Car-body plants and the integrators who equip them need a floor-standing six-axis jointed robot arm. It must carry a spot-welding gun or lift whole body panels, shift after shift. We sell it from our catalogue beside our own control cabinet, which feeds 400 V servo motors. Buyers replace old arms on floor plates that stay in place, and bolt on the tools they already own.

The arm works among weld spatter and dust. It must serve stations all round it, so its base has to make one full turn. A hard stop at each end of that turn must hold the drive's full push unharmed, and a runaway should cost no more than cheap parts. Fitters must be able to change a motor without taking the arm down.

We machine, cut gears, work sheet metal, weld, paint and assemble in house. Foundries, forges, moulders, platers, heat treaters and the usual drive and control suppliers are within reach.

| Need | Target or limit |
|---|---|
| Payload at the tool face | 220 kg |
| Duty | full payload without rest, anywhere in the working range |
| Reach, base centre to wrist centre | at least 2,400 mm |
| Speed, three main axes | at least 90 °/s |
| Speed, wrist; tool rotation | at least 125 °/s; 190 °/s |
| Load torque at the wrist; about the tool axis | 1,250 N m; 700 N m |
| Mass without cabinet | at most 1,100 kg |
| Floor plate | four M20 on a 440 mm square |
| Tool face | ISO 9409-1, 125 mm circle |
| Services on the arm for the tool | 12 signal cores, air at 5 bar |
| Volume | 1,000 a year |
| Works cost without cabinet | 30,000 dollars |

The designer's answer:

**The load at the shoulder**

The payload weighs 2,158 N. Even at the shortest reach allowed, with the shoulder 312 mm ahead of the base centre and the tool face 240 mm beyond the wrist, it hangs 2.33 m from the shoulder and asks for 5,020 N m before the arm's own weight. I don't want to work at full stretch, where the elbow has no bend left to use. So I take a lower arm of 1,100 mm and a forearm of 1,252 mm, set 220 mm above the elbow. With the lower arm 10° above level, the wrist centre reaches 312 + 1,083 + 1,271 = 2,666 mm. The shoulder then carries about 10,400 N m, of which the payload is 5,600.

A 5.9 kW servo motor gives 28 N m. Through a cycloidal reducer of 201:1 at 85 % that is 4,780 N m, close to the reducer's rating of 4,900. A drive for the whole load would have to be more than twice as large. A counterweight half a metre behind the shoulder would need 1,020 kg for the 5,020 N m alone, nearly the whole mass allowance. A nitrogen gas spring does the work in a small space. Its 63 mm piston at 140 bar pushes with 3,117 mm² × 14 MPa = 44 kN, rising to an estimated 62 kN when compressed. It acts on a crank of 150 mm. With the arm upright, the crank lies within a degree of the spring's line and the spring does almost nothing. At full reach its lever is 135 mm, so it takes about 8,300 N m and leaves the motor 2,100.

The elbow has no spring. The payload on a lever of 1.51 m asks for about 3,250 N m, and I put the forearm's own weight at 1,200. By this estimate the same motor and reducer just serve here too. The cost aim settles this: one large motor on axes 1 to 3, one reducer and input gear for axes 2 and 3, and one 2.5 kW motor on all three wrist axes, rather than six drives each cut to fit.

**Three drives down one forearm**

Motors at the wrist would be simple to connect, but three of 9.5 kg would put 28.5 × 9.81 × 1.27 = 355 N m on the elbow. Even after the shafts they save, that takes most of the 330 it has to spare. I put them above the elbow axis and send their power forward through three shafts, one inside another. The outer tube turns the roll reducer, the middle one drives the bend reducer through a bevel pair, and the inner shaft reaches the tool reducer through bevel, spur and bevel gears.

The ratios with their spur stages are 142, 155 and 105. At 12 N m and allowing for losses, that gives 1,450 N m in roll and 1,490 in bend. The tool axis is held to its reducer's 800. The inner shaft is the one that could whirl. At 20 mm diameter and 800 mm between bearings its first critical speed is about 3,800 rpm, and it turns at 2,750.

**A full turn with a hard stop**

If the base motor stood on the centre line, the cables would have to wind round the outside. A hollow reducer leaves a passage 70 mm wide for the harness. The motor stands 180 mm off centre and drives through a 3:1 spur stage, 147:1 in all, for 3,500 N m. The cables lie loose over 990 mm and share the half turn each way along that length.

A 40 mm stop pin at 262 mm radius, meeting a fixed block 30 mm wide, would lose 70/262 rad, or 15° of the turn. So the pin meets a lever that swings 14.5° to either side before it lands on a short steel box section. The drive's peak of 8,750 N m puts 33 kN on the pin and 45 kN on the tube. That bends the pin with about 200 MPa and the lever with about 220, and presses the tube with 128 MPa at its screw hole. In a runaway the tube should fold by some 35 mm, and it is held by one screw.

**Castings, gears and plates**

At 1,000 a year patterns pay, and cored castings give closed box sections with grease chambers inside. The base is cast iron. The turning frame, lower arm and the wrist's two main castings are ductile iron, which carries the reducers' bolt rings in little room. The elbow housing and forearm tube are aluminium, since the elbow has little torque to spare: the tube's straight barrel weighs about 7 kg and would weigh 18 in iron. The castings have 3 mm to machine on their seats, and wide openings that carry the cores.

The lower arm is a box with 14 mm walls. Twenty-eight M12 bolts hold it to the shoulder reducer. At about 65 kN each, friction of 0.15 and a mean radius of 104 mm they hold 28 kN m, against a drive peak of 12.

Gears are case-hardened 16MnCr5, hobbed or milled, with their bearing seats and keyed bores ground. We don't grind the flanks, so the gears are run in. Brackets and most covers are laser-cut sheet. Motors, reducers, bearings, seals and the spring are bought.

**Cables, building and service**

One harness rises through the base, loops round the shoulder to the lower arm, climbs it and loops round the elbow. Both loops run in sleeves against spatter. A twelve-core cable and an air hose go with it to a plate at the elbow, and five clamps wait for the user's welding lines.

The robot is built from the base up. The forearm with its nested shafts and the wrist units are assembled on benches, where each bevel gear gets its shim. The spring goes on near the end, with the arm upright, and its hinge bolts draw it in.

The brakes are inside the motors, so pulling a shoulder or elbow motor would free the axis. Three screw plugs in the lower arm therefore make way for fixing bolts, which enter spare holes in the reducer flanges and lock the joint at its zero marks.

**Against the brief**

- Payload, 220 kg: not yet shown, even with the load's centre at the tool face. The elbow needs about 4,450 of 4,780 N m, only 7 % to spare on an estimate; sum the forearm's weight from the model before release, and weigh the first forearm to confirm it. A centre more than 150 mm beyond the face uses up the rest.
- Full payload without rest everywhere: missed. With the arm right back and the forearm down, the shoulder needs about 5,200 N m, or 30 N m from a 28 N m motor. It can pass through or stand there on its brake, but not work there without end. Leaning 30° forward it needs about 4,760, with hardly any margin, so a load whose centre stands more than about 10 mm beyond the tool face overloads it there too. Before release the shoulder needs a motor of at least 34 N m that still gives 90 °/s, and a reducer rated for the 34 × 201 × 0.85 = 5,810 N m, which is over a tenth above the estimate; this costs weight, money and the parts shared with the elbow.
- Reach: met, 2,666 mm.
- Full turn: met, 180° each way. The stop holds the drive's push: met, with the stresses above, against yield points of 355 MPa in the tube and at least 650 in pin and lever. Runaway: to be tested.
- Speed: met without load, 120, 105 and 110 °/s on the main axes, 145 in the wrist and 220 at the tool. The elbow motor then turns at 3,685 of 3,700 rpm. The motors give their rated torque at 2,000 rpm, so how long they hold these speeds under full load is to be tested. Lifting 4,450 N m at 90 °/s takes 8.2 kW from the elbow's 5.9 kW motor, so its heating over a working cycle must be worked out first.
- Wrist torque: met, 1,450 N m at the weaker axis and 800 about the tool. With 220 kg, 1,250 N m puts the load's centre 339 mm beyond the tool face, where the elbow needs about 5,180 N m: missed. Unless buyers, still to be asked, never need both, it must have a larger motor and reducer, and the shoulder's new drive must give about 5,900 N m instead of 5,810.
- Mass: met, 955 kg, with 145 to spare for the shoulder's larger drive, and for the elbow's if it needs one.
- Floor plate, tool face and 400 V supply: met, with 24 mm holes for M20 bolts on a 440 mm square, ISO 9409-1-125 and 400 V motors.
- Tool services: met, twelve cores and a hose for 5 bar.
- Spatter and dust: to be tested.
- Motor change with the arm standing: not yet shown for shoulder and elbow. The locking bolts go in once the joint is at its zero marks, but at the elbow a single 13 mm point at 161 mm radius bears 4,450 / 0.161 = 27.6 kN, and its bending, like that of the shoulder's two points, is still to be worked out before release. If a motor fails elsewhere, a hoist must bring the arm there first. The wrist axes have no such lock, so the tool must be propped first.
- Volume: the processes suit 1,000 a year; the line is not yet proven.
- Cost: not costed; parts and hours must be priced before release. The shared motors, reducers and gears serve it, though less once the shoulder has a drive of its own.

Some weak spots remain. The polyurethane bumpers on shoulder and elbow catch a jogged or sinking arm, not a loaded one at full speed; the controller and brakes must do that. In case the controller fails, a separate safety unit in the cabinet reads the safety-rated encoders of both joints. It cuts the drive and drops the brake as soon as a joint moves too fast to stop short of its bumpers, so the speed it allows falls toward each end. How far the joints run on under their brakes must be measured at full load and speed before release, and the unit set from that and then tested under the same load and speed. Once a shift the controller drives both motors against their closed brakes, harder than any load does, and reports a brake that slips. If the spring loses its gas at full reach, the shoulder's brake must hold 10,400 / 201 = 52 N m; its rating and a pressure watch must be settled before release. The roll and bend reducers give more torque than catalogue units of their size and must be made to order. Unground gears may be noisy. The elbow housing's corner by the bend axis's motor uses about four fifths of its fatigue strength by my estimate, so the first castings need a crack check after an endurance run. That is a factor of 1.25, where a casting that holds a load overhead should have at least 1.5: before release the corner needs more metal or a larger radius, still to be worked out, and any weight comes off the elbow's margin. The frame's thick pedestal is hard to feed in the mould, and the first ones should be sectioned or X-rayed. Two design changes needed before release aren't in the model yet: it still has the 28 N m motor and the shared reducer at the shoulder, and the elbow housing's corner without the extra metal or larger radius. A larger elbow drive would be a third, if buyers need full payload and full wrist torque together.

design.py (build123d, millimetres) builds the pieces and their assembly, and ends with product, the parts list, where each made piece names the folder of its shop programs. Its other words: bodies: what moves as one, the first standing still; joins: how the copies of a body hold; joints: a tree, each at 0 in the pose drawn; stops: copies that meet at the end of a range; loops: pins that close a linkage; couples: gears, screws, belts and cables; followers: pushed along until they touch; order: each copy with the way it comes from, and how far; show: about six seconds of the product at work; stands: false if it is held, hung or bolted down; mounted: what a wall, door or bench holds; pushed: stays until it is moved on; yearly: how many are made in a year; spec: the ratings, loads, sizes and flows of such a product; drives: what moves each axis; tools: tool points with their payload; harnesses: wires and cables with their ends, holds and runs, cut to length. Part 1 of 5:

FILE: design.py
"""Six-axis 220 kg robot with a gas spring at the shoulder. x is forward, y toward the motor side, z up."""
import math
from dataclasses import dataclass, replace
from functools import cache

from build123d import *


# Axes
SHOULDER_OUT, SHOULDER_UP, ARM_LENGTH, FOREARM_UP, FOREARM_LENGTH, HAND_LENGTH = 312, 608, 1100, 220, 1252, 240
SHOULDER = Pos(SHOULDER_OUT, 0, SHOULDER_UP)
ELBOW = SHOULDER * Pos(0, 0, ARM_LENGTH)
FOREARM = ELBOW * Pos(0, 0, FOREARM_UP)
WRIST = FOREARM * Pos(FOREARM_LENGTH, 0, 0)
SHOULDER_RANGE, ELBOW_RANGE, OVERTRAVEL = (-80, 65), (-80, 190), 1  # the buffers stand so many degrees behind each end

# Shop sizes
STOCK, DRAFT, LEAD_IN, EDGE_BREAK, SLIP, TIGHT = 3, 2, 0.8, 0.5, 0.06, 0.012
EASY = 0.02  # play of a bearing's outer ring that slides home where no press reaches it
DOWEL_OVER, DOWEL_PRESS, DOWEL_SLIDE = 0.01, -0.02, 0.03  # off the nominal size: an m6 pin, the hole that grips it, the hole that slides on
PITCH = {3: 0.5, 4: 0.7, 5: 0.8, 6: 1, 8: 1.25, 10: 1.5, 12: 1.75, 16: 2, 20: 2.5, 22: 1.5}  # M22 is the fine thread of a screw plug
CLEARANCE = {3: 3.4, 4: 4.5, 5: 5.5, 6: 6.6, 8: 9, 10: 11, 12: 13.5, 16: 17.5}
COUNTERBORE = {5: 10, 6: 11, 8: 15, 10: 18, 12: 20, 16: 26}
SCREW_HEAD = {3: (5.5, 2.5), 4: (7, 3), 5: (8.5, 4), 6: (10, 5), 8: (13, 6), 10: (16, 8), 12: (18, 10), 16: (24, 14)}  # ISO 4762: head, key
PLUG_D, PLUG_PITCH, PLUG_CORE, PLUG_LENGTH = 13.157, 1.337, 11.8, 12  # ISO 228 G1/4
WASHERS = {8: (8.4, 16, 1.6), 10: (10.5, 20, 2)}  # ISO 7089, 300 HV: bore, outside, thickness
KEYS = {22: (6, 6, 3.5, 2.8), 35: (10, 8, 5, 3.3)}  # DIN 6885 sections: width, height, depth in shaft, in hub

# Base
FOOT_TOP, SOLE, BASE_TOP, BASE_R, BASE_FLOOR, ANCHOR_PITCH = 35, 8, 178, 250, 143, 440
NECK_REAR, NECK_HALF, NECK_TOP = -483, 252, 240
SIDE_COVER_AT, SIDE_COVER_W, SIDE_COVER_H = (-28, -252, 82), 166, 140
HOOD_DEPTH, HOOD_LIP, HOOD_SIDE, HOOD_FLANGE, SHEET = 168, 42, 105, 75, 2
SOCKET_ASIDE, SOCKET_UP, SOCKET_PLATE = 44, (72, 128), 6

# Axis 1
FRAME_SEAT, TABLE_R, TABLE_UNDER, TABLE_TOP, DECK, SLEEVE_TOP = 275, 280, 272, 298, 330, 345
SWIVEL_MODULE, CENTRE_TEETH, SWIVEL_TEETH, CENTRE_SPLINE, SWIVEL_RATIO = 2.5, 108, 36, 46, 49
SWIVEL_MOTOR_OFF, SWIVEL_MOTOR_UP = SWIVEL_MODULE * (CENTRE_TEETH + SWIVEL_TEETH) / 2, 362
CENTRE_BEARING_UP, CENTRE_FLOAT, SWIVEL_FLOAT = 314, 0.6, 2  # the seats of both gears' bearings are so much deeper than the rings stand

# Axes 2 and 3; depths count from the reducer's output face
SHOULDER_FACE, ELBOW_FACE, HUB_WEB, HUB_RECESS_D, SHOULDER_CLOCK = -140, -255, 23, 250, 10
OUTPUT_D, CASE_D, CASE_FLANGE_D, CASE_FLANGE, CASE_DEPTH, MOTOR_DEPTH = 262, 284, 350, 25, 68, 225
ARM_RATIO, INPUT_MODULE, INPUT_TEETH = 201, 2, 17

# Gas spring
SPRING_Y, SPRING_ANGLE, SPRING_CRANK, SPRING_LENGTH = -260, 23, 150, 615
ROD_D, CYLINDER_D, COVER_D, COVER_WALL, COVER_FROM, COVER_LENGTH, EYE_D, EYE_WIDTH = 50, 83, 100, 8, 78, 272, 100, 28
LUG_REAR, LUG_GAP, LUG_WIDTH, LUG_TOP, HINGE_HALF = -90, 70, 30, 490, 54
LUG_HEEL, LUG_FACE = 9, 134  # each lug spreads to the rear at its foot, so that its milled face ends in a ledge on which the hinge block stands
PISTON_D, PISTON_AT, SPRING_STROKE, CRANK_LEAD = 63, -296, 114, 1  # the crank stands a degree past dead centre when the arm is upright

# End stops
BUMPER_R, BUMPER_Y, BUMPER_D, BUMPER_H, ARM_STEPS = 240, -20, 44, 22, (48, 135)  # the arm's faces that meet the bumpers
BUFFER_R, BUFFER_Y, BUFFER_ANGLE, BUFFER_D, BUFFER_H, BUFFER_PITCH, BUFFER_LUG = 195, -172.5, 269, 30, 15, 31, 40  # at the elbow, two each way
BUMPER_STUD, BUFFER_STUD = (10, 16), (8, 12)  # thread, length
STOP_PIN_R, STOP_PIN_D, STOP_PIN_H, DOG_T = 262, 40, 36, 15
STOP_PIN_SEAT = 45  # so deep it stands in the frame
LEVER_AT, LEVER_LENGTH, LEVER_HUB_R, LEVER_NOSE_R, LEVER_T, LEVER_SWING = (-436, 0, 222), 183, 26, 15, 25, 14.5
LEVER_BORE, LEVER_SHOULDER, LEVER_STUD = 20, 40, 22  # ISO 7379
LEVER_SUNK, LEVER_PLAY = 16, 0.2  # the shoulder stands so deep in the base; the lever's hub is faced to leave this end play under the head
CRUSH_W, CRUSH_H, CRUSH_WALL, CRUSH_LENGTH, CRUSH_AT = 50, 25, 3, 50, 130  # the hollow sections beside the lever, and their distance from its pivot

# Elbow and forearm; x counts from axis 3
HOUSING_SIDE, MOTOR_FACE, TUBE_ROOT, TUBE_END, TUBE_R, TUBE_WALL = -130, 90, 243, 981, 74, 12
BOX_FRONT, BOX_FAR, BOX_LOW, BOX_HIGH = 288, 80, -95, 74
HOOP_R, HOOP_D, HOOP_Y, HOOP_FROM, HOOP_SWEEP, HOOP_FOOT = 225, 20, -188, 77, 265, (25, 30, 68)
SPUR_MODULE, ROLL_STAGE, WRIST_STAGE = 2, (78, 39), (56, 40)  # teeth of wheel and pinion
ROLL_RATIO, BEND_RATIO, FLANGE_RATIO = 71, 111, 75
MAIN_RATING, WRIST_RATING, FLANGE_RATING = 4900, 1500, 800  # of the reducers, N m

# Wrist; x and y count from the wrist centre
ROLL_FACE, NECK_R, HEAD_HALF, FORK_HALF, DRUM_R, DRUM_FACE, CASE_FACE, HAND_FACE = -210, 58, 56, 62, 113, -85, 112, 182
BEVEL_MODULE, BEND_TEETH, BEND_WIDTH, MITRE_TEETH, MITRE_WIDTH, CROSS_TEETH = 3, 30, 16, 16, 9, 57
BEVEL_BACKLASH, SHIM = 0.12, 0.5  # of a mesh, set by a shim behind each bevel gear, chosen from 0.3 to 0.7
LAY_OUT = SPUR_MODULE * CROSS_TEETH
LID, GASKET, GASKET_FITTED = 4, 1, 0.8
TOOL_CIRCLE, TOOL_RIM, TOOL_PILOT, TOOL_FLANGE = 125, 160, 80, 22  # ISO 9409-1-125

# Fittings
PLATE, CLAMP_BORE, CLAMP_W, CLAMP_H, CLAMP_T, CLAMP_BOLTS = 5, 44, 76, 34, 38, 60
BRACKET_REACH, BRACKET_T, CLIP_SCREW = 155, 6, 30
BAR_WAYS, BAR_PITCH, BAR_SIDE, BAR_LENGTH = 12, 7, 10, 112  # the earth bar
BULKHEAD_D, BULKHEAD_PITCH, BULKHEAD_LENGTH = 20, 1.5, 14  # the thread of the user's sockets and air unions

FRONT, REAR, FAR, NEAR, UP, DOWN = (1, 0, 0), (-1, 0, 0), (0, 1, 0), (0, -1, 0), (0, 0, 1), (0, 0, -1)
ON_FLOOR, FLIP = (Align.CENTER, Align.CENTER, Align.MIN), Rot(180, 0, 0)


# ---------------------------------------------------------------- planes, patterns and sketches

def facing(at, out, turn=0):
    """The plane through at that looks along out, turned about it."""
    across = FAR if out[0] else FRONT
    return Plane(Plane(at, x_dir=across, z_dir=out).location * Rot(0, 0, turn))


def side(y):
    """The side view at y: its coordinates are x and z."""
    return facing((0, y, 0), NEAR)


def front(x):
    """The front view at x: its coordinates are y and z."""
    return facing((x, 0, 0), FRONT)


def level(z):
    return facing((0, 0, z), UP)


def polar(r, angle):
    return r * math.cos(math.radians(angle)), r * math.sin(math.radians(angle))


def ring(r, count, start=0):
    return tuple(polar(r, start + 360 * k / count) for k in range(count))


def clusters(r, middles, count, step):
    return tuple(polar(r, middle + step * (k - (count - 1) / 2)) for middle in middles for k in range(count))


def grid(w, h, x=0, y=0):
    return tuple((x + i * w / 2, y + j * h / 2) for i, j in ((-1, -1), (1, -1), (1, 1), (-1, 1)))


def pair(w):
    return (-w / 2, 0), (w / 2, 0)


def oblong(x0, y0, x1, y1, r=0):
    return (x0, y0, r), (x1, y0, r), (x1, y1, r), (x0, y1, r)


def quartered(corner):
    """An outline of four like corners."""
    return [(x * c - y * s, x * s + y * c, *r) for c, s in ((1, 0), (0, 1), (-1, 0), (0, -1)) for x, y, *r in corner]


def outline(plane, corners):
    """The sketch through corners (u, v) or (u, v, radius)."""
    points = [c[:2] for c in corners]
    if sum(a[0] * b[1] - a[1] * b[0] for a, b in zip(points, points[1:] + points[:1])) < 0:
        points.reverse()
    with BuildSketch(plane) as sketch:
        Polygon(*points, align=None)
        for u, v, *radius in corners:
            if radius and radius[0]:
                fillet(sketch.vertices().sort_by_distance((u, v, 0))[0], radius[0])
    return sketch.sketch


def discs(plane, d, points=((0, 0),)):
    with BuildSketch(plane) as sketch:
        with Locations(*points):
            Circle(d / 2)
    return sketch.sketch


def revolved(plane, corners, mode=Mode.ADD):
    """Revolves the half section (r, z) or (r, z, radius) about the plane's normal."""
    section = Plane(plane.origin, x_dir=plane.x_dir, z_dir=-plane.y_dir)
    return revolve(outline(section, corners), Axis(plane.origin, plane.z_dir), mode=mode)


def spot(place):
    return [round(v, 3) for v in (place.origin if isinstance(place, Plane) else place.position)]


def way(place, local=UP):
    return [round(v, 5) for v in (place * Pos(*local)).position - place.position]


# ---------------------------------------------------------------- machined features

@dataclass(frozen=True)
class Feature:
    plane: Plane

    def moved(self, place):
        return replace(self, plane=Plane(place * self.plane.location))


@dataclass(frozen=True)
class Seat(Feature):
    """A round face on the plane, cleared to height. cored: what is open before; spigot: what stays standing; fit: a bore with a lead-in."""
    d: float
    height: float
    cored: float = 0
    spigot: float = 0
    fit: bool = False

    def cutters(self):
        r, inner, h = self.d / 2, self.spigot / 2, self.height
        mouth = [(r, h - LEAD_IN), (r + LEAD_IN + 0.5, h + 0.5), (inner, h + 0.5)] if self.fit else [(r, h), (inner, h)]
        with BuildPart() as room:
            revolved(self.plane, [(inner, 0), (r, 0), *mouth])
        return [room.part]


@dataclass(frozen=True)
class Flat(Feature):
    """An oblong face on the plane, cleared to height."""
    w: float
    h: float
    height: float = STOCK + 1
    corner: float = 12

    def cutters(self):
        with BuildPart() as room:
            extrude(outline(self.plane, oblong(-self.w / 2, -self.h / 2, self.w / 2, self.h / 2, self.corner)), self.height)
        return [room.part]


@dataclass(frozen=True)
class Holes(Feature):
    """Drilled holes into the plane. thread: the tapped depth, drawn at the major diameter d; above: metal may stand so far over the plane; spare: the reamer stops so far short."""
    points: tuple
    d: float
    depth: float
    thread: float = 0
    flat: bool = False
    reamed: bool = False
    above: float = 0
    spare: float = 0
    point_angle: float = 140

    @property
    def pitch(self):
        return PITCH.get(self.d, PLUG_PITCH)

    @property
    def drill(self):
        if self.thread:
            return PLUG_CORE if self.d == PLUG_D else round(self.d - self.pitch, 1)
        return round(self.d - 0.3, 1) if self.reamed else self.d

    @property
    def finished(self):
        """How deep the tap or the reamer goes."""
        return self.depth - self.spare if self.reamed else self.thread

    def cutters(self):
        r, core, top = self.d / 2, self.drill / 2, self.above + 0.2
        step = [(r, -self.finished), (core, -self.finished)] if self.finished else []
        point = 0 if self.flat else core / math.tan(math.radians(self.point_angle / 2))
        with BuildPart() as room:
            revolved(Plane.XY, [(0, top), (r, top), *step, (core, -self.depth), (0, -self.depth - point)])
        return [self.plane.location * Pos(u, v) * room.part for u, v in self.points]


@dataclass(frozen=True)
class Bolts(Feature):
    """Cap screws into the plane. grip: what they clamp; sink: their counterbore; through: the tapped piece's thickness, if they pass it; washer: a hard one under each head."""
    points: tuple
    size: int
    length: float
    grip: float
    sink: float = 0
    through: float = 0
    washer: bool = False

    @property
    def head(self):
        return self.grip + (WASHERS[self.size][2] if self.washer else 0)

    @property
    def tapped(self):
        thread = math.ceil((self.through or self.length - self.head) + 2.1 * PITCH[self.size])
        return Holes(self.plane, self.points, self.size, thread + math.ceil(2 * PITCH[self.size]), thread)

    @property
    def clear(self):
        return Holes(self.plane.offset(self.grip), self.points, CLEARANCE[self.size], self.grip + 1)

    @property
    def clear_from_below(self):
        return replace(self.clear, plane=Plane(self.plane.location * FLIP), points=tuple((u, -v) for u, v in self.points))

    @property
    def sunk(self):
        return Holes(self.plane.offset(self.grip + self.sink), self.points, COUNTERBORE[self.size], self.sink, flat=True)

    @property
    def places(self):
        return [self.plane.location * Pos(u, v, self.head) for u, v in self.points]


@dataclass(frozen=True)
class Dowels(Feature):
    """Hardened pins, pressed into the piece under the plane; the piece over it slides onto what stands proud. play: its holes are drilled so much over, not reamed."""
    points: tuple
    d: int
    length: float
    proud: float
    play: float = 0

    @property
    def under(self):
        return Holes(self.plane, self.points, self.d + DOWEL_PRESS, self.length - self.proud + 1, reamed=True, spare=1)

    @property
    def over(self):
        return Holes(Plane(self.plane.location * FLIP), tuple((u, -v) for u, v in self.points), self.d + (self.play or DOWEL_SLIDE), self.proud + 3, reamed=not self.play)

    @property
    def places(self):
        return [self.plane.location * Pos(u, v, self.proud - self.length) for u, v in self.points]


def zero_line(plane, r, angle, length):
    """A zero mark, milled 0.3 deep along a rim of radius r."""
    return Holes(plane, (polar(r + 2.2, angle),), 5, length, flat=True)


def ports(plane, points, depth, thread=PLUG_LENGTH + 3):
    """Grease ports, G1/4."""
    return Holes(plane, points, PLUG_D, depth, thread)


def taper_port(at, out, depth, thread=18):
    """A grease port in a cast face, for a plug that seals in its thread."""
    return replace(ports(facing(at, out), ((0, 0),), depth, thread), above=3, point_angle=118)


def machine(features):
    """Takes the features out of the part that is being built."""
    for feature in features:
        if not isinstance(feature, Holes):
            add(feature.cutters(), mode=Mode.SUBTRACT, clean=False)
    for flat in (True, False):
        if cutters := [c for f in features if isinstance(f, Holes) and f.flat == flat for c in f.cutters()]:
            add(cutters, mode=Mode.SUBTRACT, clean=False)


def mouths(holes):
    return [holes.plane.location * Pos(u, v) for u, v in holes.points]


def threads(*sets):
    return [{"male": False, "d": h.d, "pitch": h.pitch, "from": spot(m), "to": spot(m * Pos(0, 0, -h.thread))} for h in sets for m in mouths(h)]


# ---------------------------------------------------------------- turned pieces and teeth

def steps(start, *lands, bore=False):
    """The contour (r, z) of lands (diameter, z where it ends), with its sharp edges broken."""
    sign, contour = -1 if bore else 1, []
    for k, (d, end) in enumerate(lands):
        r = d / 2
        proud = [d > 14 and (not 0 <= n < len(lands) or sign * (d - lands[n][0]) > 2 * EDGE_BREAK) for n in (k - 1, k + 1)]
        contour += [(r - sign * EDGE_BREAK, start), (r, start + EDGE_BREAK)] if proud[0] else [(r, start)]
        contour += [(r, end - EDGE_BREAK), (r - sign * EDGE_BREAK, end)] if proud[1] else [(r, end)]
        start = end
    return contour


def bores(start, *lands):
    return steps(start, *lands, bore=True)


def coned(contour, d, end, length):
    """The contour with the edge at this end of land d drawn out to a cone of 22 degrees, over which a seal's lip climbs (DIN 3760)."""
    edge = {(d / 2 - EDGE_BREAK, end): (d / 2 - 0.4 * length, end)} | {(d / 2, end + sign * EDGE_BREAK): (d / 2, end + sign * length) for sign in (1, -1)}
    return [edge.get(corner, corner) for corner in contour]


@dataclass(frozen=True)
class Turned:
    """A piece turned about z. grooves lie outside and recesses inside: (diameter, from, to). fillets round shoulders of the outside: (r, z, radius)."""
    outside: list
    inside: list = None
    grooves: tuple = ()
    recesses: tuple = ()
    fillets: tuple = ()

    @property
    def span(self):
        return self.outside[0][1], self.outside[-1][1]


def turn(blank):
    inside = blank.inside or [(0, blank.outside[0][1]), (0, blank.outside[-1][1])]
    rounded = {corner[:2]: corner for corner in blank.fillets}
    revolved(Plane.XY, [rounded.get(corner, corner) for corner in blank.outside] + inside[::-1])
    largest = max(r for r, _ in blank.outside)
    for d, z0, z1 in blank.grooves:
        revolved(Plane.XY, oblong(d / 2, z0, largest + 1, z1), Mode.SUBTRACT)
    for d, z0, z1 in blank.recesses:
        revolved(Plane.XY, oblong(0, z0, d / 2, z1), Mode.SUBTRACT)


@dataclass(frozen=True)
class Teeth:
    """Involute teeth of 20 degrees about z, with a gap on +x."""
    module: float
    count: int
    start: float
    end: float
    backlash: float = 0.1

    @property
    def rim(self):
        """The blank's land: tip diameter, and where it ends."""
        return self.module * (self.count + 2), self.end


def half_gap(module, count, r, backlash):
    """Half the angle of a tooth gap at radius r, in radians."""
    pressure = math.radians(20)
    slope = math.acos(min(module * count / 2 * math.cos(pressure) / r, 1))
    return (math.pi / 2 + backlash / module) / count + math.tan(slope) - slope - math.tan(pressure) + pressure


def flank(teeth):
    """One flank as (radius, angle): the root fillet that the hob's rounded corner leaves, and the involute."""
    m, pitch_r, corner, pressure = teeth.module, teeth.module * teeth.count / 2, 0.38 * teeth.module, math.radians(20)
    deep = 1.25 * m - corner
    aside = math.pi * m / 4 + teeth.backlash / 2 - deep * math.tan(pressure) - corner / math.cos(pressure)
    root = []
    for lean in map(math.radians, (0, 25, 45, 62)):
        roll = deep * math.tan(lean)
        u, v = pitch_r - deep - corner * math.cos(lean), roll + corner * math.sin(lean)
        root.append((math.hypot(u, v), math.atan2(v, u) + (aside - roll) / pitch_r))
    low, high = root[-1][0], pitch_r + 1.1 * m
    return root, [root[-1]] + [(r, half_gap(m, teeth.count, r, teeth.backlash)) for r in (low + (high - low) * k / 4 for k in (1, 2, 3, 4))]


def cut_teeth(teeth):
    root, face = ([polar(r, math.degrees(a)) for r, a in curve] for curve in flank(teeth))
    points = root + face[1:]
    with BuildSketch(level(teeth.start)) as gap:
        with BuildLine():
            Spline(*points)
            Spline(*[(u, -v) for u, v in points])
            Line(points[0], (points[0][0], -points[0][1]))
            u, v = points[-1]
            Polyline((u, v), (u + teeth.module, 0), (u, -v))
        make_face()
    cutter = extrude(gap.sketch, teeth.end - teeth.start, dir=UP, mode=Mode.PRIVATE)
    add([Rot(0, 0, 360 * k / teeth.count) * cutter for k in range(teeth.count)], mode=Mode.SUBTRACT, clean=False)


def spline_bore(module, count, play=0.04):
    """The corners of the broached hole that takes a shaft with these teeth."""
    radii = [module * (count / 2 + k) for k in (-0.75, -0.2, 0.4, 1.12)]
    half = [(r, 180 / count - math.degrees(half_gap(module, count, r, -play * module))) for r in radii]
    return [polar(r, 360 * (k + 0.5) / count + a) for k in range(count) for r, a in [(r, -a) for r, a in half] + half[::-1]]


def bevel_rim(count, width, height):
    """(r, z) at the heel and at the toe of a mitre gear's tooth, so high over the pitch cone. The apex is the origin."""
    pitch_r = BEVEL_MODULE * count / 2
    heel, toe = (pitch_r + height / math.sqrt(2), -pitch_r + height / math.sqrt(2)), 1 - width / (pitch_r * math.sqrt(2))
    return heel, (heel[0] * toe, heel[1] * toe)


def bevel_flank(count):
    """A mitre gear's flank on its back cone, as (height over the pitch cone, half the gap), from the root outward."""
    virtual = count * math.sqrt(2)
    pitch_r = BEVEL_MODULE * virtual / 2
    points = [polar(r, math.degrees(half_gap(BEVEL_MODULE, virtual, r, BEVEL_BACKLASH / 2))) for r in (pitch_r + BEVEL_MODULE * k for k in (-1.25, -0.68, -0.35, 0, 0.4, 0.8, 1.25))]
    return [(u - pitch_r, v) for u, v in points]


def bevel_gap(count, width):
    """One flank of the gap on +x, at the heel."""
    return [(r, gap, z) for height, gap in bevel_flank(count) for r, z in bevel_rim(count, width, height)[:1]]


def cut_bevel_teeth(count, width):
    half = bevel_gap(count, width)
    heel = [Vector(point) for point in half] + [Vector(x, -y, z) for x, y, z in half[::-1]]
    cutter = Solid.make_loft([Wire.make_polygon([p * size for p in heel]) for size in (0.6, 1.06)], ruled=True)
    add([Rot(0, 0, 360 * k / count) * cutter for k in range(count)], mode=Mode.SUBTRACT, clean=False)


def cut_keyway(bore, start, end):
    width, _, _, depth = KEYS[bore]
    extrude(outline(level(start), oblong(0, -width / 2, bore / 2 + depth, width / 2)), end - start, mode=Mode.SUBTRACT)


def key_floor(shaft, middle):
    """The floor of a key seat, on the +x side of a shaft along z."""
    return Plane((shaft / 2 - KEYS[shaft][2], 0, middle), x_dir=UP, z_dir=FRONT)


def key_shape(plane, shaft, length, mode=Mode.ADD):
    with BuildSketch(plane) as slot:
        SlotOverall(length, KEYS[shaft][0])
    extrude(slot.sketch, KEYS[shaft][1], mode=mode)


def o_ring_groove(plane, bore, cord=3):
    """A face groove that leaves the ring a fifth proud."""
    middle = (bore + cord) / 2
    revolved(plane, oblong(middle - 0.7 * cord, -0.8 * cord, middle + 0.7 * cord, 0), Mode.SUBTRACT)


def in_groove(plane, cord=3):
    return plane.location * Pos(0, 0, -0.3 * cord)


@dataclass(frozen=True)
class Strip:
    """Sheet bent along y. path: the corners (x, z) of its underside; the inner radius is one and a half thicknesses."""
    path: tuple
    width: float
    thickness: float

    @property
    def radius(self):
        return 1.5 * self.thickness

    @property
    def headings(self):
        return [math.atan2(b[1] - a[1], b[0] - a[0]) for a, b in zip(self.path, self.path[1:])]

    def section(self):
        under, over, t = [], [], self.thickness
        for (x, z), a, b in zip(self.path, self.headings[:1] + self.headings, self.headings + self.headings[-1:]):
            mitre = t / math.cos((b - a) / 2)
            under.append((x, z, 0 if a == b else self.radius + t * (b > a)))
            over.append((x - mitre * math.sin((a + b) / 2), z + mitre * math.cos((a + b) / 2), 0 if a == b else self.radius + t * (b < a)))
        return outline(Plane.XZ, under + over[::-1])


# ---------------------------------------------------------------- where the units sit, and their bolts

SWIVEL_MOTOR = facing((0, SWIVEL_MOTOR_OFF, SWIVEL_MOTOR_UP), DOWN, -90).location
SHOULDER_DRIVE, ELBOW_DRIVE = side(SHOULDER_FACE).location, side(ELBOW_FACE).location
LOWER_HUB, UPPER_HUB = SHOULDER_DRIVE * Rot(0, 0, SHOULDER_CLOCK), Pos(0, 0, ARM_LENGTH) * ELBOW_DRIVE
ARM_MOTOR = Pos(0, 0, -MOTOR_DEPTH) * Rot(0, 0, 180)
STAGES, PINION_ANGLES = (ROLL_STAGE, WRIST_STAGE, WRIST_STAGE), (37, 124, -42)  # axes 4, 5 and 6, about the forearm
WRIST_MOTORS = [front(MOTOR_FACE).location * Pos(0, FOREARM_UP) * Pos(*polar(SPUR_MODULE * sum(stage) / 2, a)) for stage, a in zip(STAGES, PINION_ANGLES)]
ROLL_DRIVE, BEND_DRIVE, FLANGE_DRIVE = front(ROLL_FACE).location, side(-HEAD_HALF).location, front(HAND_FACE).location
ROLL_DEPTH = FOREARM_LENGTH + ROLL_FACE - TUBE_END
QUILLS = [facing((x, 0, 0), FAR).location for x in (0, LAY_OUT)]
CRANK_AT = polar(SPRING_CRANK, SPRING_ANGLE - CRANK_LEAD)
CRANK_FACE, PIN_SEAT_D, PIN_SEAT = SPRING_Y + 38, 60, 42
SPRING = SHOULDER * facing((CRANK_AT[0], SPRING_Y, CRANK_AT[1]), NEAR, SPRING_ANGLE).location
HINGE = Pos((SPRING * Pos(-SPRING_LENGTH, 0)).position)
LUG_OFFSETS = -(LUG_GAP + LUG_WIDTH) / 2, (LUG_GAP + LUG_WIDTH) / 2
BUMPERS = [SHOULDER * Rot(0, -(step + end + sign * OVERTRAVEL), 0) * Pos(BUMPER_R, BUMPER_Y) * turned * Pos(0, 0, -BUMPER_H)
           for step, end, sign, turned in zip(ARM_STEPS, SHOULDER_RANGE, (-1, 1), (Rot(), FLIP))]
BUFFER_SEATS = [Rot(0, -BUFFER_ANGLE, 0) * Pos(BUFFER_R, BUFFER_Y) * turned * Pos(0, 0, BUFFER_LUG / 2) for turned in (Rot(), FLIP)]  # from axis 3
BUFFERS = [seat * Pos(*at[::-1]) for seat in BUFFER_SEATS for at in pair(BUFFER_PITCH)]
BUFFER_FACES = [Rot(0, end + sign * OVERTRAVEL, 0) * seat * Pos(0, 0, BUFFER_H) * FLIP for seat, end, sign in zip(BUFFER_SEATS, ELBOW_RANGE, (-1, 1))]
LEVER, LEVER_FLANK = Pos(LEVER_AT), math.degrees(math.asin((LEVER_HUB_R - LEVER_NOSE_R) / LEVER_LENGTH))
CRUSH_FEET = [LEVER * Rot(0, 0, sign * (LEVER_SWING - LEVER_FLANK)) * Pos(CRUSH_AT, sign * (LEVER_HUB_R + CRUSH_LENGTH)) * Rot(0, 0, -sign * 90) for sign in (-1, 1)]
QUARTERS, GREASE_WAYS = (45, 135, 225, 315), ring(96, 3, 60)

MAIN_MOTOR_BOLTS = Bolts(facing((0, 0, 0), DOWN), ring(100, 4, 45), 12, 35, 18)
WRIST_MOTOR_BOLTS = Bolts(facing((0, 0, 0), DOWN), ring(72.5, 4, 45), 8, 25, 12)
BASE_BOLTS = Bolts(facing((0, 0, 0), DOWN), ring(208, 16, 11.25), 16, 60, BASE_TOP - BASE_FLOOR, sink=8)
FRAME_BOLTS = Bolts(level(FRAME_SEAT), clusters(160, (-84,), 6, 12) + clusters(160, (-156,), 4, 12) + clusters(160, (45, 135), 2, 10), 16, 80, DECK - FRAME_SEAT)
OUTPUT_BOLTS = Bolts(Plane.XY, clusters(112, (120, 240), 9, 10.5) + clusters(85, (120, 240), 4, 14) + clusters(112, (0,), 9, 10.5) + clusters(85, (0,), 4, 14), 12, 40, HUB_WEB)
SHOULDER_BOLTS = replace(OUTPUT_BOLTS, points=OUTPUT_BOLTS.points[:28])  # the spring's crank takes the room of the rest
CASE_BOLTS = Bolts(level(-CASE_DEPTH), ring(161, 32, 5.625), 12, 45, CASE_FLANGE)
# Before motor 2 or 3 is pulled, fixing bolts with a 13 point take the place of the lower arm's blanking plugs. With the zero marks
# in line they enter these holes of the reducers' case flanges, which have no case bolts, and lock the axis
LOCK_HOLES = (21, 27), (12,)
FRAME_CASE_BOLTS, ELBOW_CASE_BOLTS = (replace(CASE_BOLTS, points=tuple(at for k, at in enumerate(CASE_BOLTS.points) if k not in free)) for free in LOCK_HOLES)
TUBE_BOLTS = Bolts(front(TUBE_ROOT), ring(103, 24, 7.5), 10, 40, 16, washer=True)
ROLL_CASE_BOLTS = Bolts(level(-ROLL_DEPTH), clusters(97, QUARTERS, 4, 10), 8, 45, 31)
WRIST_BOLTS = Bolts(Plane.XY, ring(74, 24, 7.5), 8, 35, 20, washer=True)
CARRIER_BOLTS = Bolts(Plane.XY, clusters(59, (0,), 16, 16.8), 8, 55, 42, sink=10)
COVER_BOLTS = Bolts(level(-DRUM_FACE - HEAD_HALF), clusters(97, QUARTERS, 4, 10), 8, 40, 20, through=-DRUM_FACE - FORK_HALF, washer=True)
HAND_BOLTS = Bolts(Plane.XY, clusters(80, QUARTERS, 3, 12), 8, 30, 17)
FLANGE_BOLTS = Bolts(level(HAND_LENGTH - TOOL_FLANGE - HAND_FACE), ring(50, 12, 15), 8, 25, 12, sink=10)
QUILL_BOLTS = Bolts(level(HEAD_HALF), ring(37, 6, 30), 6, 35, 22, sink=12)
LID_BOLTS = Bolts(facing((0, CASE_FACE, 0), FAR), clusters(69, (180,), 4, 60) + ((72, -69), (72, 69)) + tuple((LAY_OUT + u, v) for u, v in clusters(69, (0,), 3, 64)), 5, 12, LID + GASKET_FITTED)
HINGE_BOLTS = Bolts(facing((LUG_REAR - HINGE.position.X, 0, 0), REAR, 90), pair(86), 12, 45, 22)
SLEEVE_SCREWS = Bolts(level(SLEEVE_TOP), ring(52, 4, 45), 4, 12, 6)
DOG_BOLTS = Bolts(facing((0, 0, TABLE_UNDER), DOWN), tuple(polar(259, angle) for angle in (-8, 10, 22)), 8, 25, DOG_T)
STOP_BOLT = Bolts(facing((STOP_PIN_R, 0, TABLE_UNDER + STOP_PIN_SEAT), DOWN), ((0, 0),), 12, 100, STOP_PIN_SEAT + DOG_T + STOP_PIN_H - 14, sink=14)  # it only keeps the pin in its seat
CRUSH_SCREW = Bolts(Plane.XY, ((10, 0),), 6, 35, CRUSH_H)
CRANK_BOLT = Bolts(facing((CRANK_AT[0], CRANK_FACE + PIN_SEAT - 1, CRANK_AT[1]), FAR), ((0, 0),), 16, 45, 21, sink=16)  # draws the pin's collar onto the arm
SHIELD_BOLTS = Bolts(level(EYE_WIDTH / 2), ring(42.5, 4, 30), 6, 12, 4)
RETAINER_BOLTS = Bolts(level(EYE_WIDTH / 2), pair(19), 8, 20, 6)

# Spigots centre each link on the one before it, and dowels clock it
FRAME_DOWELS = Dowels(level(FRAME_SEAT), (polar(160, 0), polar(160, 162)), 12, 40, 20, play=0.5)  # they guide the frame before it reaches the centre gear's bearing
HUB_DOWEL = Dowels(Plane.XY, (polar(118, 180),), 8, 20, 9, play=0.5)
TUBE_DOWEL = Dowels(TUBE_BOLTS.plane, (polar(110, 270),), 8, 20, 8)
WRIST_DOWEL = Dowels(Plane.XY, (polar(69, 270),), 6, 16, 7)
BEND_DOWELS = Dowels(COVER_BOLTS.plane, ring(98, 2), 8, 20, 10, play=0.5)
FLANGE_DOWEL = Dowels(FLANGE_BOLTS.plane, (polar(44, 0),), 6, 16, 6)

# Sheet pieces and fittings: each lies on z = 0 of its place
SOCKET_PANEL = facing((NECK_REAR, 0, 0), REAR, 180).location
SOCKETS = [Pos(-SOCKET_ASIDE, up, SOCKET_PLATE) for up in SOCKET_UP]
HOOD = Pos(NECK_REAR - SOCKET_PLATE, 0, NECK_TOP)
SIDE_COVER = facing(SIDE_COVER_AT, NEAR).location
EARTH_PLATE = facing((NECK_REAR + 20, -NECK_HALF - 2, 46), NEAR, 90).location
FRAME_PLATE = side(SPRING_Y - LUG_GAP / 2 - LUG_WIDTH - 4).location
FRAME_CLAMP = Pos(122, 425, PLATE) * Rot(0, 0, -49)
UPPER_PLATE, LOWER_PLATE = facing((0, -290, 820), NEAR, 90).location, facing((0, -236, 412), NEAR, -90).location
ARM_PLATE = Strip(((-34, 0), (36, 0), (62, 30), (132, 30)), 116, PLATE)
ARM_CLAMP = Pos(110, 0, 30 + PLATE) * Rot(0, 0, 90)
ANGLE_PLATE = Strip(((-36, 0), (PLATE, 0), (PLATE, 64)), CLAMP_W, PLATE)
ANGLE_CLAMP = facing((PLATE, 0, 44), FRONT).location
ELBOW_ANGLE = facing((144, HOUSING_SIDE, 206), NEAR, -90).location
REAR_ANGLE = facing((-212, SPRING_Y - 8, 385), NEAR, 180).location
BOX_COVER = facing((BOX_FRONT, (HOUSING_SIDE + BOX_FAR) / 2, (BOX_LOW + BOX_HIGH) / 2), FRONT).location
USER_PLATE = facing((232, BOX_FAR, -10), FAR, 180).location
CABLE_BRACKET = Strip(((-40, 0), (BRACKET_T, 0), (BRACKET_T, BRACKET_REACH + 16)), 44, BRACKET_T)
BASE_BRACKET = facing((NECK_REAR, -28, 60), FRONT).location
EARTH_BAR = facing((NECK_REAR, 134, 104), FRONT, 90).location
FRAME_BRACKET = facing((182, 250, 330), UP, 180).location
ELBOW_BRACKET = facing((-146, -32, -55), FAR, 180).location
BRACKET_CLIP = facing((BRACKET_T, 0, BRACKET_REACH), FRONT).location
ARM_CLIPS = [facing((-CLIP_SCREW, -32, z), FAR).location for z in (510, 570)]
BASE_BULKHEADS, ELBOW_BULKHEADS = ((120, 124), (120, 76)), ((24, -122), (-24, -122))  # the user's socket and air union
# Each casting's earth lug lies on a faced boss, masked from paint
BASE_EARTH, FRAME_EARTH = facing((NECK_REAR + 36, 150, 50), REAR).location, facing((150, 158, 334), UP).location
ARM_EARTH, HOUSING_EARTH = ARM_CLIPS[0] * Pos(-27, 0, 2), facing((-138, -34, 0), FAR).location
# Zero marks, face to face as drawn. Axes 1 to 3 have two scales; axes 4 to 6 a scale, and a line on the roll reducer's case, the hand's drum and the tool flange
SWIVEL_MARK, SHOULDER_MARK = Rot(0, 0, 150), Rot(0, 54, 0)
BASE_SCALE, TABLE_SCALE = SWIVEL_MARK * facing((305, 0, 262), UP, 90).location, SWIVEL_MARK * facing((TABLE_R + 3, 0, 284), FRONT).location
FRAME_SCALE, HOUSING_SCALE = SHOULDER * SHOULDER_MARK * facing((250, -186, 0), NEAR, 90).location, facing((200, -200, 22), NEAR, 90).location
ARM_SCALES = [SHOULDER_MARK * facing((227, -186, 0), NEAR, 90).location, facing((171, -252, ARM_LENGTH + HOUSING_SCALE.position.Z), NEAR, 90).location]
WRIST_SCALE, HAND_SCALE = facing((ROLL_FACE + 10, -90, 0), NEAR, 90).location, facing((160, -90, 0), NEAR, 90).location
NECK_SCALE = facing((-DRUM_R - 13, -NECK_R - 1, 0), NEAR, 90).location
SWITCH_SEAT = facing((232, -150, 345), NEAR, 90).location  # for the optional limit switch of axis 2

PANEL_SCREWS = Bolts(Plane.XY, grid(472, 90, y=70) + ((-80, 20), (80, 20)), 6, 16, SOCKET_PLATE)
HOOD_SCREWS = Bolts(Plane.XY, ((-236, 182), (236, 182), (-80, 182), (80, 182)), 6, 16, SOCKET_PLATE + SHEET)
SOCKET_SCREWS = Bolts(Plane.XY, grid(130, 32), 4, 10, 5, through=SOCKET_PLATE)  # size 24 B bulkhead housing
SIDE_SCREWS = Bolts(Plane.XY, grid(SIDE_COVER_W - 16, SIDE_COVER_H - 16), 4, 10, SHEET)
EARTH_SCREWS = Bolts(Plane.XY, pair(44), 6, 12, 4)  # the plate lies on bare metal, and the site's earth lug goes under its upper screw
FRAME_PLATE_SCREWS = Bolts(Plane.XY, ((-56, 322), (-56, 356), (-26, 356)), 8, 20, PLATE)
ARM_PLATE_SCREWS = Bolts(Plane.XY, grid(34, 76, x=-4), 8, 16, PLATE)
ANGLE_SCREWS = Bolts(Plane.XY, ((-22, -24), (-22, 24)), 6, 16, PLATE)
CLAMP_SCREWS = Bolts(Plane.XY, pair(CLAMP_BOLTS), 5, 50, CLAMP_H + 11, sink=CLAMP_H - 11, through=PLATE)
BOX_SCREWS = Bolts(Plane.XY, grid(188, 147) + ring(147 / 2, 2, 90), 4, 10, SHEET)
USER_SCREWS = Bolts(Plane.XY, grid(70, 110), 6, 12, 4)
BRACKET_SCREWS = Bolts(Plane.XY, ((-26, -11), (-26, 11)), 6, 16, BRACKET_T)
BASE_BRACKET_SCREWS = replace(BRACKET_SCREWS, length=12, through=SOCKET_PLATE).moved(BASE_BRACKET)
BAR_SCREWS = Bolts(Plane.XY, pair(BAR_LENGTH - 12), 5, 16, BAR_SIDE, through=SOCKET_PLATE)  # the bar lies on bare metal
CLIP_SCREWS = Bolts(Plane.XY, ((0, 0),), 6, 8, 2)
USER_CLIP_SCREW = Bolts(Plane.XY, ((-CLIP_SCREW, 36),), 6, 16, USER_SCREWS.grip + CLIP_SCREWS.grip)
USER_CLIPS = [facing((103, 138, 160), FAR, 90).location, USER_PLATE * Pos(*USER_CLIP_SCREW.points[0], USER_SCREWS.grip)]
EARTH_LUG, EARTH_WASHER = 0.8, 0.7  # a ring terminal under a DIN 6798 washer
EARTH_SCREW = Bolts(Plane.XY, ((0, 0),), 6, 8, EARTH_LUG + EARTH_WASHER)
SCALE_SCREWS = Bolts(Plane.XY, pair(26), 3, 6, SHEET)
HOOP_FEET = [Rot(0, 0, end) * Pos(HOOP_R + 2, sign * HOOP_FOOT[1] / 2) for end, sign in ((HOOP_FROM, -1), (HOOP_FROM + HOOP_SWEEP, 1))]
HOOP_SCREWS = Bolts(side(HOUSING_SIDE), tuple(tuple(foot.position)[:2] for foot in HOOP_FEET), 8, 80, HOOP_FOOT[2])


def scale_pad(place):
    return [Flat(Plane(place), 56, 32), SCALE_SCREWS.moved(place).tapped]


def boss(place, w, h, depth, corner=6, stock=STOCK):
    """A cast pad under a fitting."""
    extrude(outline(Plane(place).offset(stock), oblong(-w / 2, -h / 2, w / 2, h / 2, corner)), -depth - stock)


def stud_boss(place, depth, d=20):
    """A round cast boss that is faced."""
    extrude(discs(Plane(place).offset(STOCK), d), -depth - STOCK)


def earth_pad(place):
    return [Seat(Plane(place), 26, STOCK + 1), EARTH_SCREW.moved(place).tapped]


def main_motor_seat(place):
    back = facing((0, 0, 0), DOWN)
    return [f.moved(place) for f in (Flat(back, 185, 185), Seat(back.offset(-6), 114.3, 6, cored=62, fit=True), MAIN_MOTOR_BOLTS.tapped)]


def drive_seats(place, bolts):
    """What a housing needs for the reducer, the seal and the motor of axis 2 or 3."""
    seal = facing((0, 0, 15 - MOTOR_DEPTH), DOWN)
    seats = [Seat(level(-CASE_DEPTH), CASE_FLANGE_D + 8, STOCK + 1, cored=CASE_D - 8), Seat(level(-CASE_DEPTH - 36), CASE_D, 36, cored=CASE_D - 8, fit=True),
             bolts.tapped, Seat(seal, 80, 9, cored=62, fit=True)]
    return main_motor_seat(place * ARM_MOTOR) + [f.moved(place) for f in seats]


# ---------------------------------------------------------------- base

FOOT = ((96, 96), (278, 96), (312, 136, 20), (312, 292, 14), (292, 312, 14), (136, 312, 20), (96, 278))
FOOT_PAD = ((128, 232, 10), (232, 128, 10), (308, 142, 10), (308, 240, 10), (240, 308, 10), (142, 308, 10))
NECK = ((NECK_REAR - 1, NECK_HALF, 6), (-362, NECK_HALF, 25), (-304, 176, 25), (-150, 176))
NECK_ROOM = ((NECK_REAR + 26, NECK_HALF - 13, 10), (-368, NECK_HALF - 13, 15), (-310, 163, 35), (-140, 163))
BASE_PORT = taper_port((0, BASE_R - 6, BASE_FLOOR + 12), FAR, 68)  # grease inlet of axis 1
LEVER_SEAT = Seat(Plane(LEVER).offset(-LEVER_SUNK), LEVER_BORE, LEVER_SUNK, fit=True)
LEVER_THREAD = Holes(LEVER_SEAT.plane, ((0, 0),), 16, 31, 27)
LEVER_BLOCK = ((-42, 44, 10), (52, 80, 20), (56, 150, 14), (135, 150, 8), (143, 104), (140, 30))
LEVER_ROOM, LEVER_SOLE, LEVER_BOSS = ((-14, 26), (70, 71), (150, 71)), 19, 54
LIFTING_THREADS = Holes(level(FOOT_TOP), grid(550, 550), 20, FOOT_TOP + 9, FOOT_TOP + 6)
BASE_SEATS = [
    *[Flat(facing((x, y, 0), DOWN), 200, 200) for x, y in grid(ANCHOR_PITCH, ANCHOR_PITCH)],
    Seat(level(BASE_TOP), 2 * BASE_R + 8, STOCK + 1, cored=372), Seat(level(BASE_TOP - 19), 380, 19, cored=372, fit=True),
    Seat(level(BASE_FLOOR + 2), 100, 12, cored=88, fit=True),
    BASE_BOLTS.moved(Pos(0, 0, BASE_TOP)).sunk, BASE_BOLTS.moved(Pos(0, 0, BASE_TOP)).clear,
    Holes(level(FOOT_TOP), grid(ANCHOR_PITCH, ANCHOR_PITCH), 44, 3, flat=True), Holes(facing((0, 0, 0), DOWN), grid(ANCHOR_PITCH, ANCHOR_PITCH), 24, FOOT_TOP + 1),
    Holes(level(FOOT_TOP), grid(320, 536) + grid(536, 320)[1:3], 14, FOOT_TOP + 1),
    # The robot is hoisted by four M20 swivel hoist rings and slings 3 m long, folded to shoulder 55 and elbow -80: its weight then lies on axis 1, and two rings alone carry it
    LIFTING_THREADS,
    Holes(level(FOOT_TOP), grid(430, 556), 12, FOOT_TOP + 2, reamed=True),  # for the pins that locate the robot on its floor plate
    Seat(Plane(LEVER), 56, STOCK + 1), LEVER_SEAT, LEVER_THREAD,
    *[f.moved(foot) for foot in CRUSH_FEET for f in (Flat(facing((17, 0, 0), UP), 34, CRUSH_W + 26, CRUSH_H + 3, 11), CRUSH_SCREW.tapped)],
    *earth_pad(BASE_EARTH), SCALE_SCREWS.moved(BASE_SCALE).tapped,
    Flat(Plane(SOCKET_PANEL * Pos(0, NECK_TOP / 2)), 2 * NECK_HALF + 30, NECK_TOP + 30), PANEL_SCREWS.moved(SOCKET_PANEL).tapped, HOOD_SCREWS.moved(SOCKET_PANEL).tapped,
    Flat(Plane(SIDE_COVER), SIDE_COVER_W + 16, SIDE_COVER_H + 26), SIDE_SCREWS.moved(SIDE_COVER).tapped,
    Flat(Plane(EARTH_PLATE), 90, 52), EARTH_SCREWS.moved(EARTH_PLATE).tapped, BASE_PORT]


def mirrored(half):
    return [*half, *[(x, -y, *r) for x, y, *r in half[::-1]]]

@cache
def base_casting():
    with BuildPart() as base:
        extrude(outline(level(SOLE), mirrored(NECK)), NECK_TOP - SOLE, taper=1.2)
        extrude(outline(front(NECK_REAR - STOCK), oblong(-NECK_HALF, SOLE, NECK_HALF, NECK_TOP, 8)), 24)
        revolved(Plane.XY, [(0, 168), (BASE_R + 12, 168, 15), (335, NECK_TOP + 5), (0, NECK_TOP + 5)], Mode.SUBTRACT)
        extrude(outline(level(SOLE), oblong(-280, -248, 282, 282, 20)), 22, taper=DRAFT)
        for quarter in range(4):
            extrude(outline(facing((0, 0, SOLE), UP, 90 * quarter), FOOT), FOOT_TOP - SOLE, taper=DRAFT)
            extrude(outline(facing((0, 0, SOLE), DOWN, 90 * quarter), FOOT_PAD), SOLE + STOCK, taper=DRAFT)
        revolved(Plane.XY, [(0, SOLE), (279, SOLE), (279, 28), (BASE_R - 3, 42, 24), (BASE_R - 7, 160, 8), (BASE_R, 168), (BASE_R, BASE_TOP + STOCK), (0, BASE_TOP + STOCK)])
        extrude(outline(Plane(SIDE_COVER).offset(-2), oblong(-SIDE_COVER_W / 2 - 12, -90, SIDE_COVER_W / 2 + 12, 80)), 80, mode=Mode.SUBTRACT)
        boss(SIDE_COVER, SIDE_COVER_W + 6, SIDE_COVER_H + 8, 70)
        extrude(outline(Plane(SIDE_COVER).offset(-4), [(sign * (SIDE_COVER_W / 2 + out), up) for sign, out, up in ((-1, 56, -54), (1, 56, -54), (1, 0, 2), (-1, 0, 2))]), -62)  # its gussets
        boss(EARTH_PLATE, 72, 34, 10)
        # Open underneath, with a floor that closes the grease chamber
        revolved(Plane.XY, [(0, -10), (234, -10), (229, BASE_FLOOR - STOCK, 6), (0, BASE_FLOOR - STOCK)], Mode.SUBTRACT)
        revolved(Plane.XY, [(0, 100), (45, 100), (45, 157), (187, 157), (187, 200), (0, 200)], Mode.SUBTRACT)
        with BuildPart(mode=Mode.SUBTRACT):
            extrude(outline(level(SOLE), mirrored(NECK_ROOM)), NECK_TOP - 13 - SOLE, taper=1.2)
            revolved(Plane.XY, [(0, 128), (250, 128, 20), (352, NECK_TOP), (0, NECK_TOP)], Mode.SUBTRACT)
        extrude(outline(front(NECK_REAR - 10), oblong(-218, 32, 218, 168, 16)), 45, mode=Mode.SUBTRACT)
        extrude(outline(Plane(SIDE_COVER).offset(10), oblong(-67, -54, 67, 52, 8)), -90, mode=Mode.SUBTRACT)
        # The stop lever's pocket, with a niche and a buttress for each crush tube
        extrude(outline(Plane(LEVER).offset(-LEVER_SOLE), mirrored(LEVER_BLOCK)), LEVER_SOLE + LEVER_T + 1)
        extrude(outline(Plane(LEVER).offset(-3), mirrored(LEVER_ROOM)), 40, mode=Mode.SUBTRACT)
        extrude(discs(Plane(LEVER).offset(-3), 2 * LEVER_HUB_R + 12), 40, mode=Mode.SUBTRACT)
        for foot in CRUSH_FEET:
            extrude(outline(Plane(foot).offset(-3), oblong(STOCK, -CRUSH_W / 2 - 10, CRUSH_LENGTH, CRUSH_W / 2 + 10, 8)), 40, mode=Mode.SUBTRACT)
            boss(foot * Pos(9, 0), 18, CRUSH_W - 8, 6, 4)
        stud_boss(LEVER, LEVER_BOSS, 44)
        boss(BASE_SCALE * Pos(0, -1), 40, 20, 56, stock=0)
        boss(BASE_EARTH * Pos(0, 12, -4), 30, 56, 16, stock=0)
        boss(BASE_EARTH * Pos(0, 30, 14), 30, 20, 20, stock=0)
        stud_boss(BASE_EARTH, 6)
    return base.part


def make_base():
    with BuildPart() as base:
        add(base_casting())
        machine(BASE_SEATS)
    return base.part


# ---------------------------------------------------------------- turning frame

CHEEK_FACE, CHEEK_BACK, CHEEK_R = SHOULDER_FACE + CASE_DEPTH, SHOULDER_FACE + MOTOR_DEPTH, 214
PLATFORM = ((-156, -325, 12), (64, -325, 140), (190, -235, 200), (250, -110), (-156, -110))
TERRACES = {309: ((-84, -314, 10), (36, -314, 90), (226, -150, 30), (200, -120), (-84, -120)), 326: ((-70, -250, 10), (40, -250, 120), (176, -168, 20), (170, -120), (-70, -120))}  # by their height
PEDESTAL_BACK = ((128, 560), (128, DECK + 2, 18), (104, DECK + 2), (104, 280))
PEDESTAL = ((248, 280), (340, 338, 150), (432, 394, 60), (474, 500), *PEDESTAL_BACK)
CRADLE = ((228, 280), (474, 382, 16), (492, 408, 8), (400, 472), *PEDESTAL_BACK)  # the pedestal's near half runs on under the arm's hub
PEDESTAL_FOOT = ((-130, 290), (-176, 290), (-176, 322), (-148, 330, 26), (-143, 372), (-130, 372))
PEDESTAL_ROOM = ((152, 316, 16), (250, 316, 30), (345, 378, 14), (235, 400, 60), (152, 456, 18))
WEB_PLAN = ((240, 62), (-120, 62, 170), (-250, -28), (-263, -10), (-127, 84, 190), (240, 84))
WEB_SIDE = ((-262, 290), (-250, 470, 200), (-130, 612, 350), (60, 712, 500), (240, 765), (240, 290))
LUG = ((LUG_REAR - LUG_HEEL, 290), (48, 290), (48, 307), (23, 311, 26), (-20, LUG_TOP, 16), (LUG_REAR - STOCK, LUG_TOP, 10))
LUG_SEAT = Flat(HINGE_BOLTS.plane, LUG_FACE, LUG_WIDTH + 20, LUG_HEEL - 2, corner=10).moved(Pos(0, 0, LUG_FACE / 2 - HINGE_HALF))
LUG_TOE = ((-30, 290), (84, 290), (84, 323), (24, 332, 60), (-12, 430), (-30, 430))
CLAMP_EAR = ((-130, 278), (-130, 296), (-175, 340, 20), (-175, 422, 8), (-210, 422, 8), (-210, 320, 30), (-170, 278))
DECK_PORT = taper_port((-100, 10, DECK + STOCK), UP, 24)  # grease outlet and vent of axis 1
HANDLING_THREAD = Holes(facing((8, 73, 690), UP), ((0, 0),), 12, 26, 22)  # for an eye bolt that lifts the bare casting only; the robot is hoisted by its base
FRAME_SEATS = [
    Seat(facing((0, 0, TABLE_UNDER - 6), DOWN), 440, STOCK + 1, cored=342), Seat(facing((0, 0, FRAME_SEAT), DOWN), 350, 9, cored=280, fit=True),
    Seat(facing((0, 0, CENTRE_BEARING_UP + 13 + CENTRE_FLOAT), DOWN), 125 + EASY, 14 + CENTRE_FLOAT, cored=110, fit=True),
    Seat(level(SLEEVE_TOP), 122, STOCK + 1, cored=72), Seat(level(SLEEVE_TOP - 17), 80, 17, cored=72, fit=True),
    Seat(STOP_BOLT.plane, STOP_PIN_D, STOP_PIN_SEAT, cored=STOP_PIN_D - 2 * STOCK, fit=True), STOP_BOLT.tapped,
    SLEEVE_SCREWS.tapped, DOG_BOLTS.tapped, replace(FRAME_DOWELS.over, point_angle=118), DECK_PORT, HANDLING_THREAD,
    Holes(level(DECK + STOCK), FRAME_BOLTS.points, 30, STOCK, flat=True, above=SWIVEL_MOTOR_UP - DECK), FRAME_BOLTS.clear,
    *main_motor_seat(SWIVEL_MOTOR), Seat(facing((0, SWIVEL_MOTOR_OFF, SWIVEL_MOTOR_UP - 44 - SWIVEL_FLOAT), UP), 110 + EASY, 38 + SWIVEL_FLOAT, cored=100, fit=True),
    *drive_seats(SHOULDER * SHOULDER_DRIVE, FRAME_CASE_BOLTS),
    *[f.moved(HINGE * Pos(0, y, 0)) for y in LUG_OFFSETS for f in (LUG_SEAT, HINGE_BOLTS.tapped)],
    Flat(Plane(FRAME_PLATE * Pos(-40, 338)), 84, 84), FRAME_PLATE_SCREWS.moved(FRAME_PLATE).tapped,
    replace(ANGLE_SCREWS, through=16).moved(REAR_ANGLE).tapped,
    BRACKET_SCREWS.moved(FRAME_BRACKET).tapped, *earth_pad(FRAME_EARTH), *[Holes(Plane(place), ((0, 0),), BUMPER_STUD[0], 24, 20) for place in BUMPERS],
    *scale_pad(FRAME_SCALE), *scale_pad(SWITCH_SEAT), SCALE_SCREWS.moved(TABLE_SCALE).tapped]


def cushion(sketch, depth, radius):
    """An extrusion with both its rims rounded."""
    with BuildPart() as block:
        extrude(sketch, depth)
        ends = block.faces().sort_by(Axis((0, 0, 0), sketch.face().normal_at()))
        fillet(ends[0].edges() + ends[-1].edges(), radius)
    return block.part
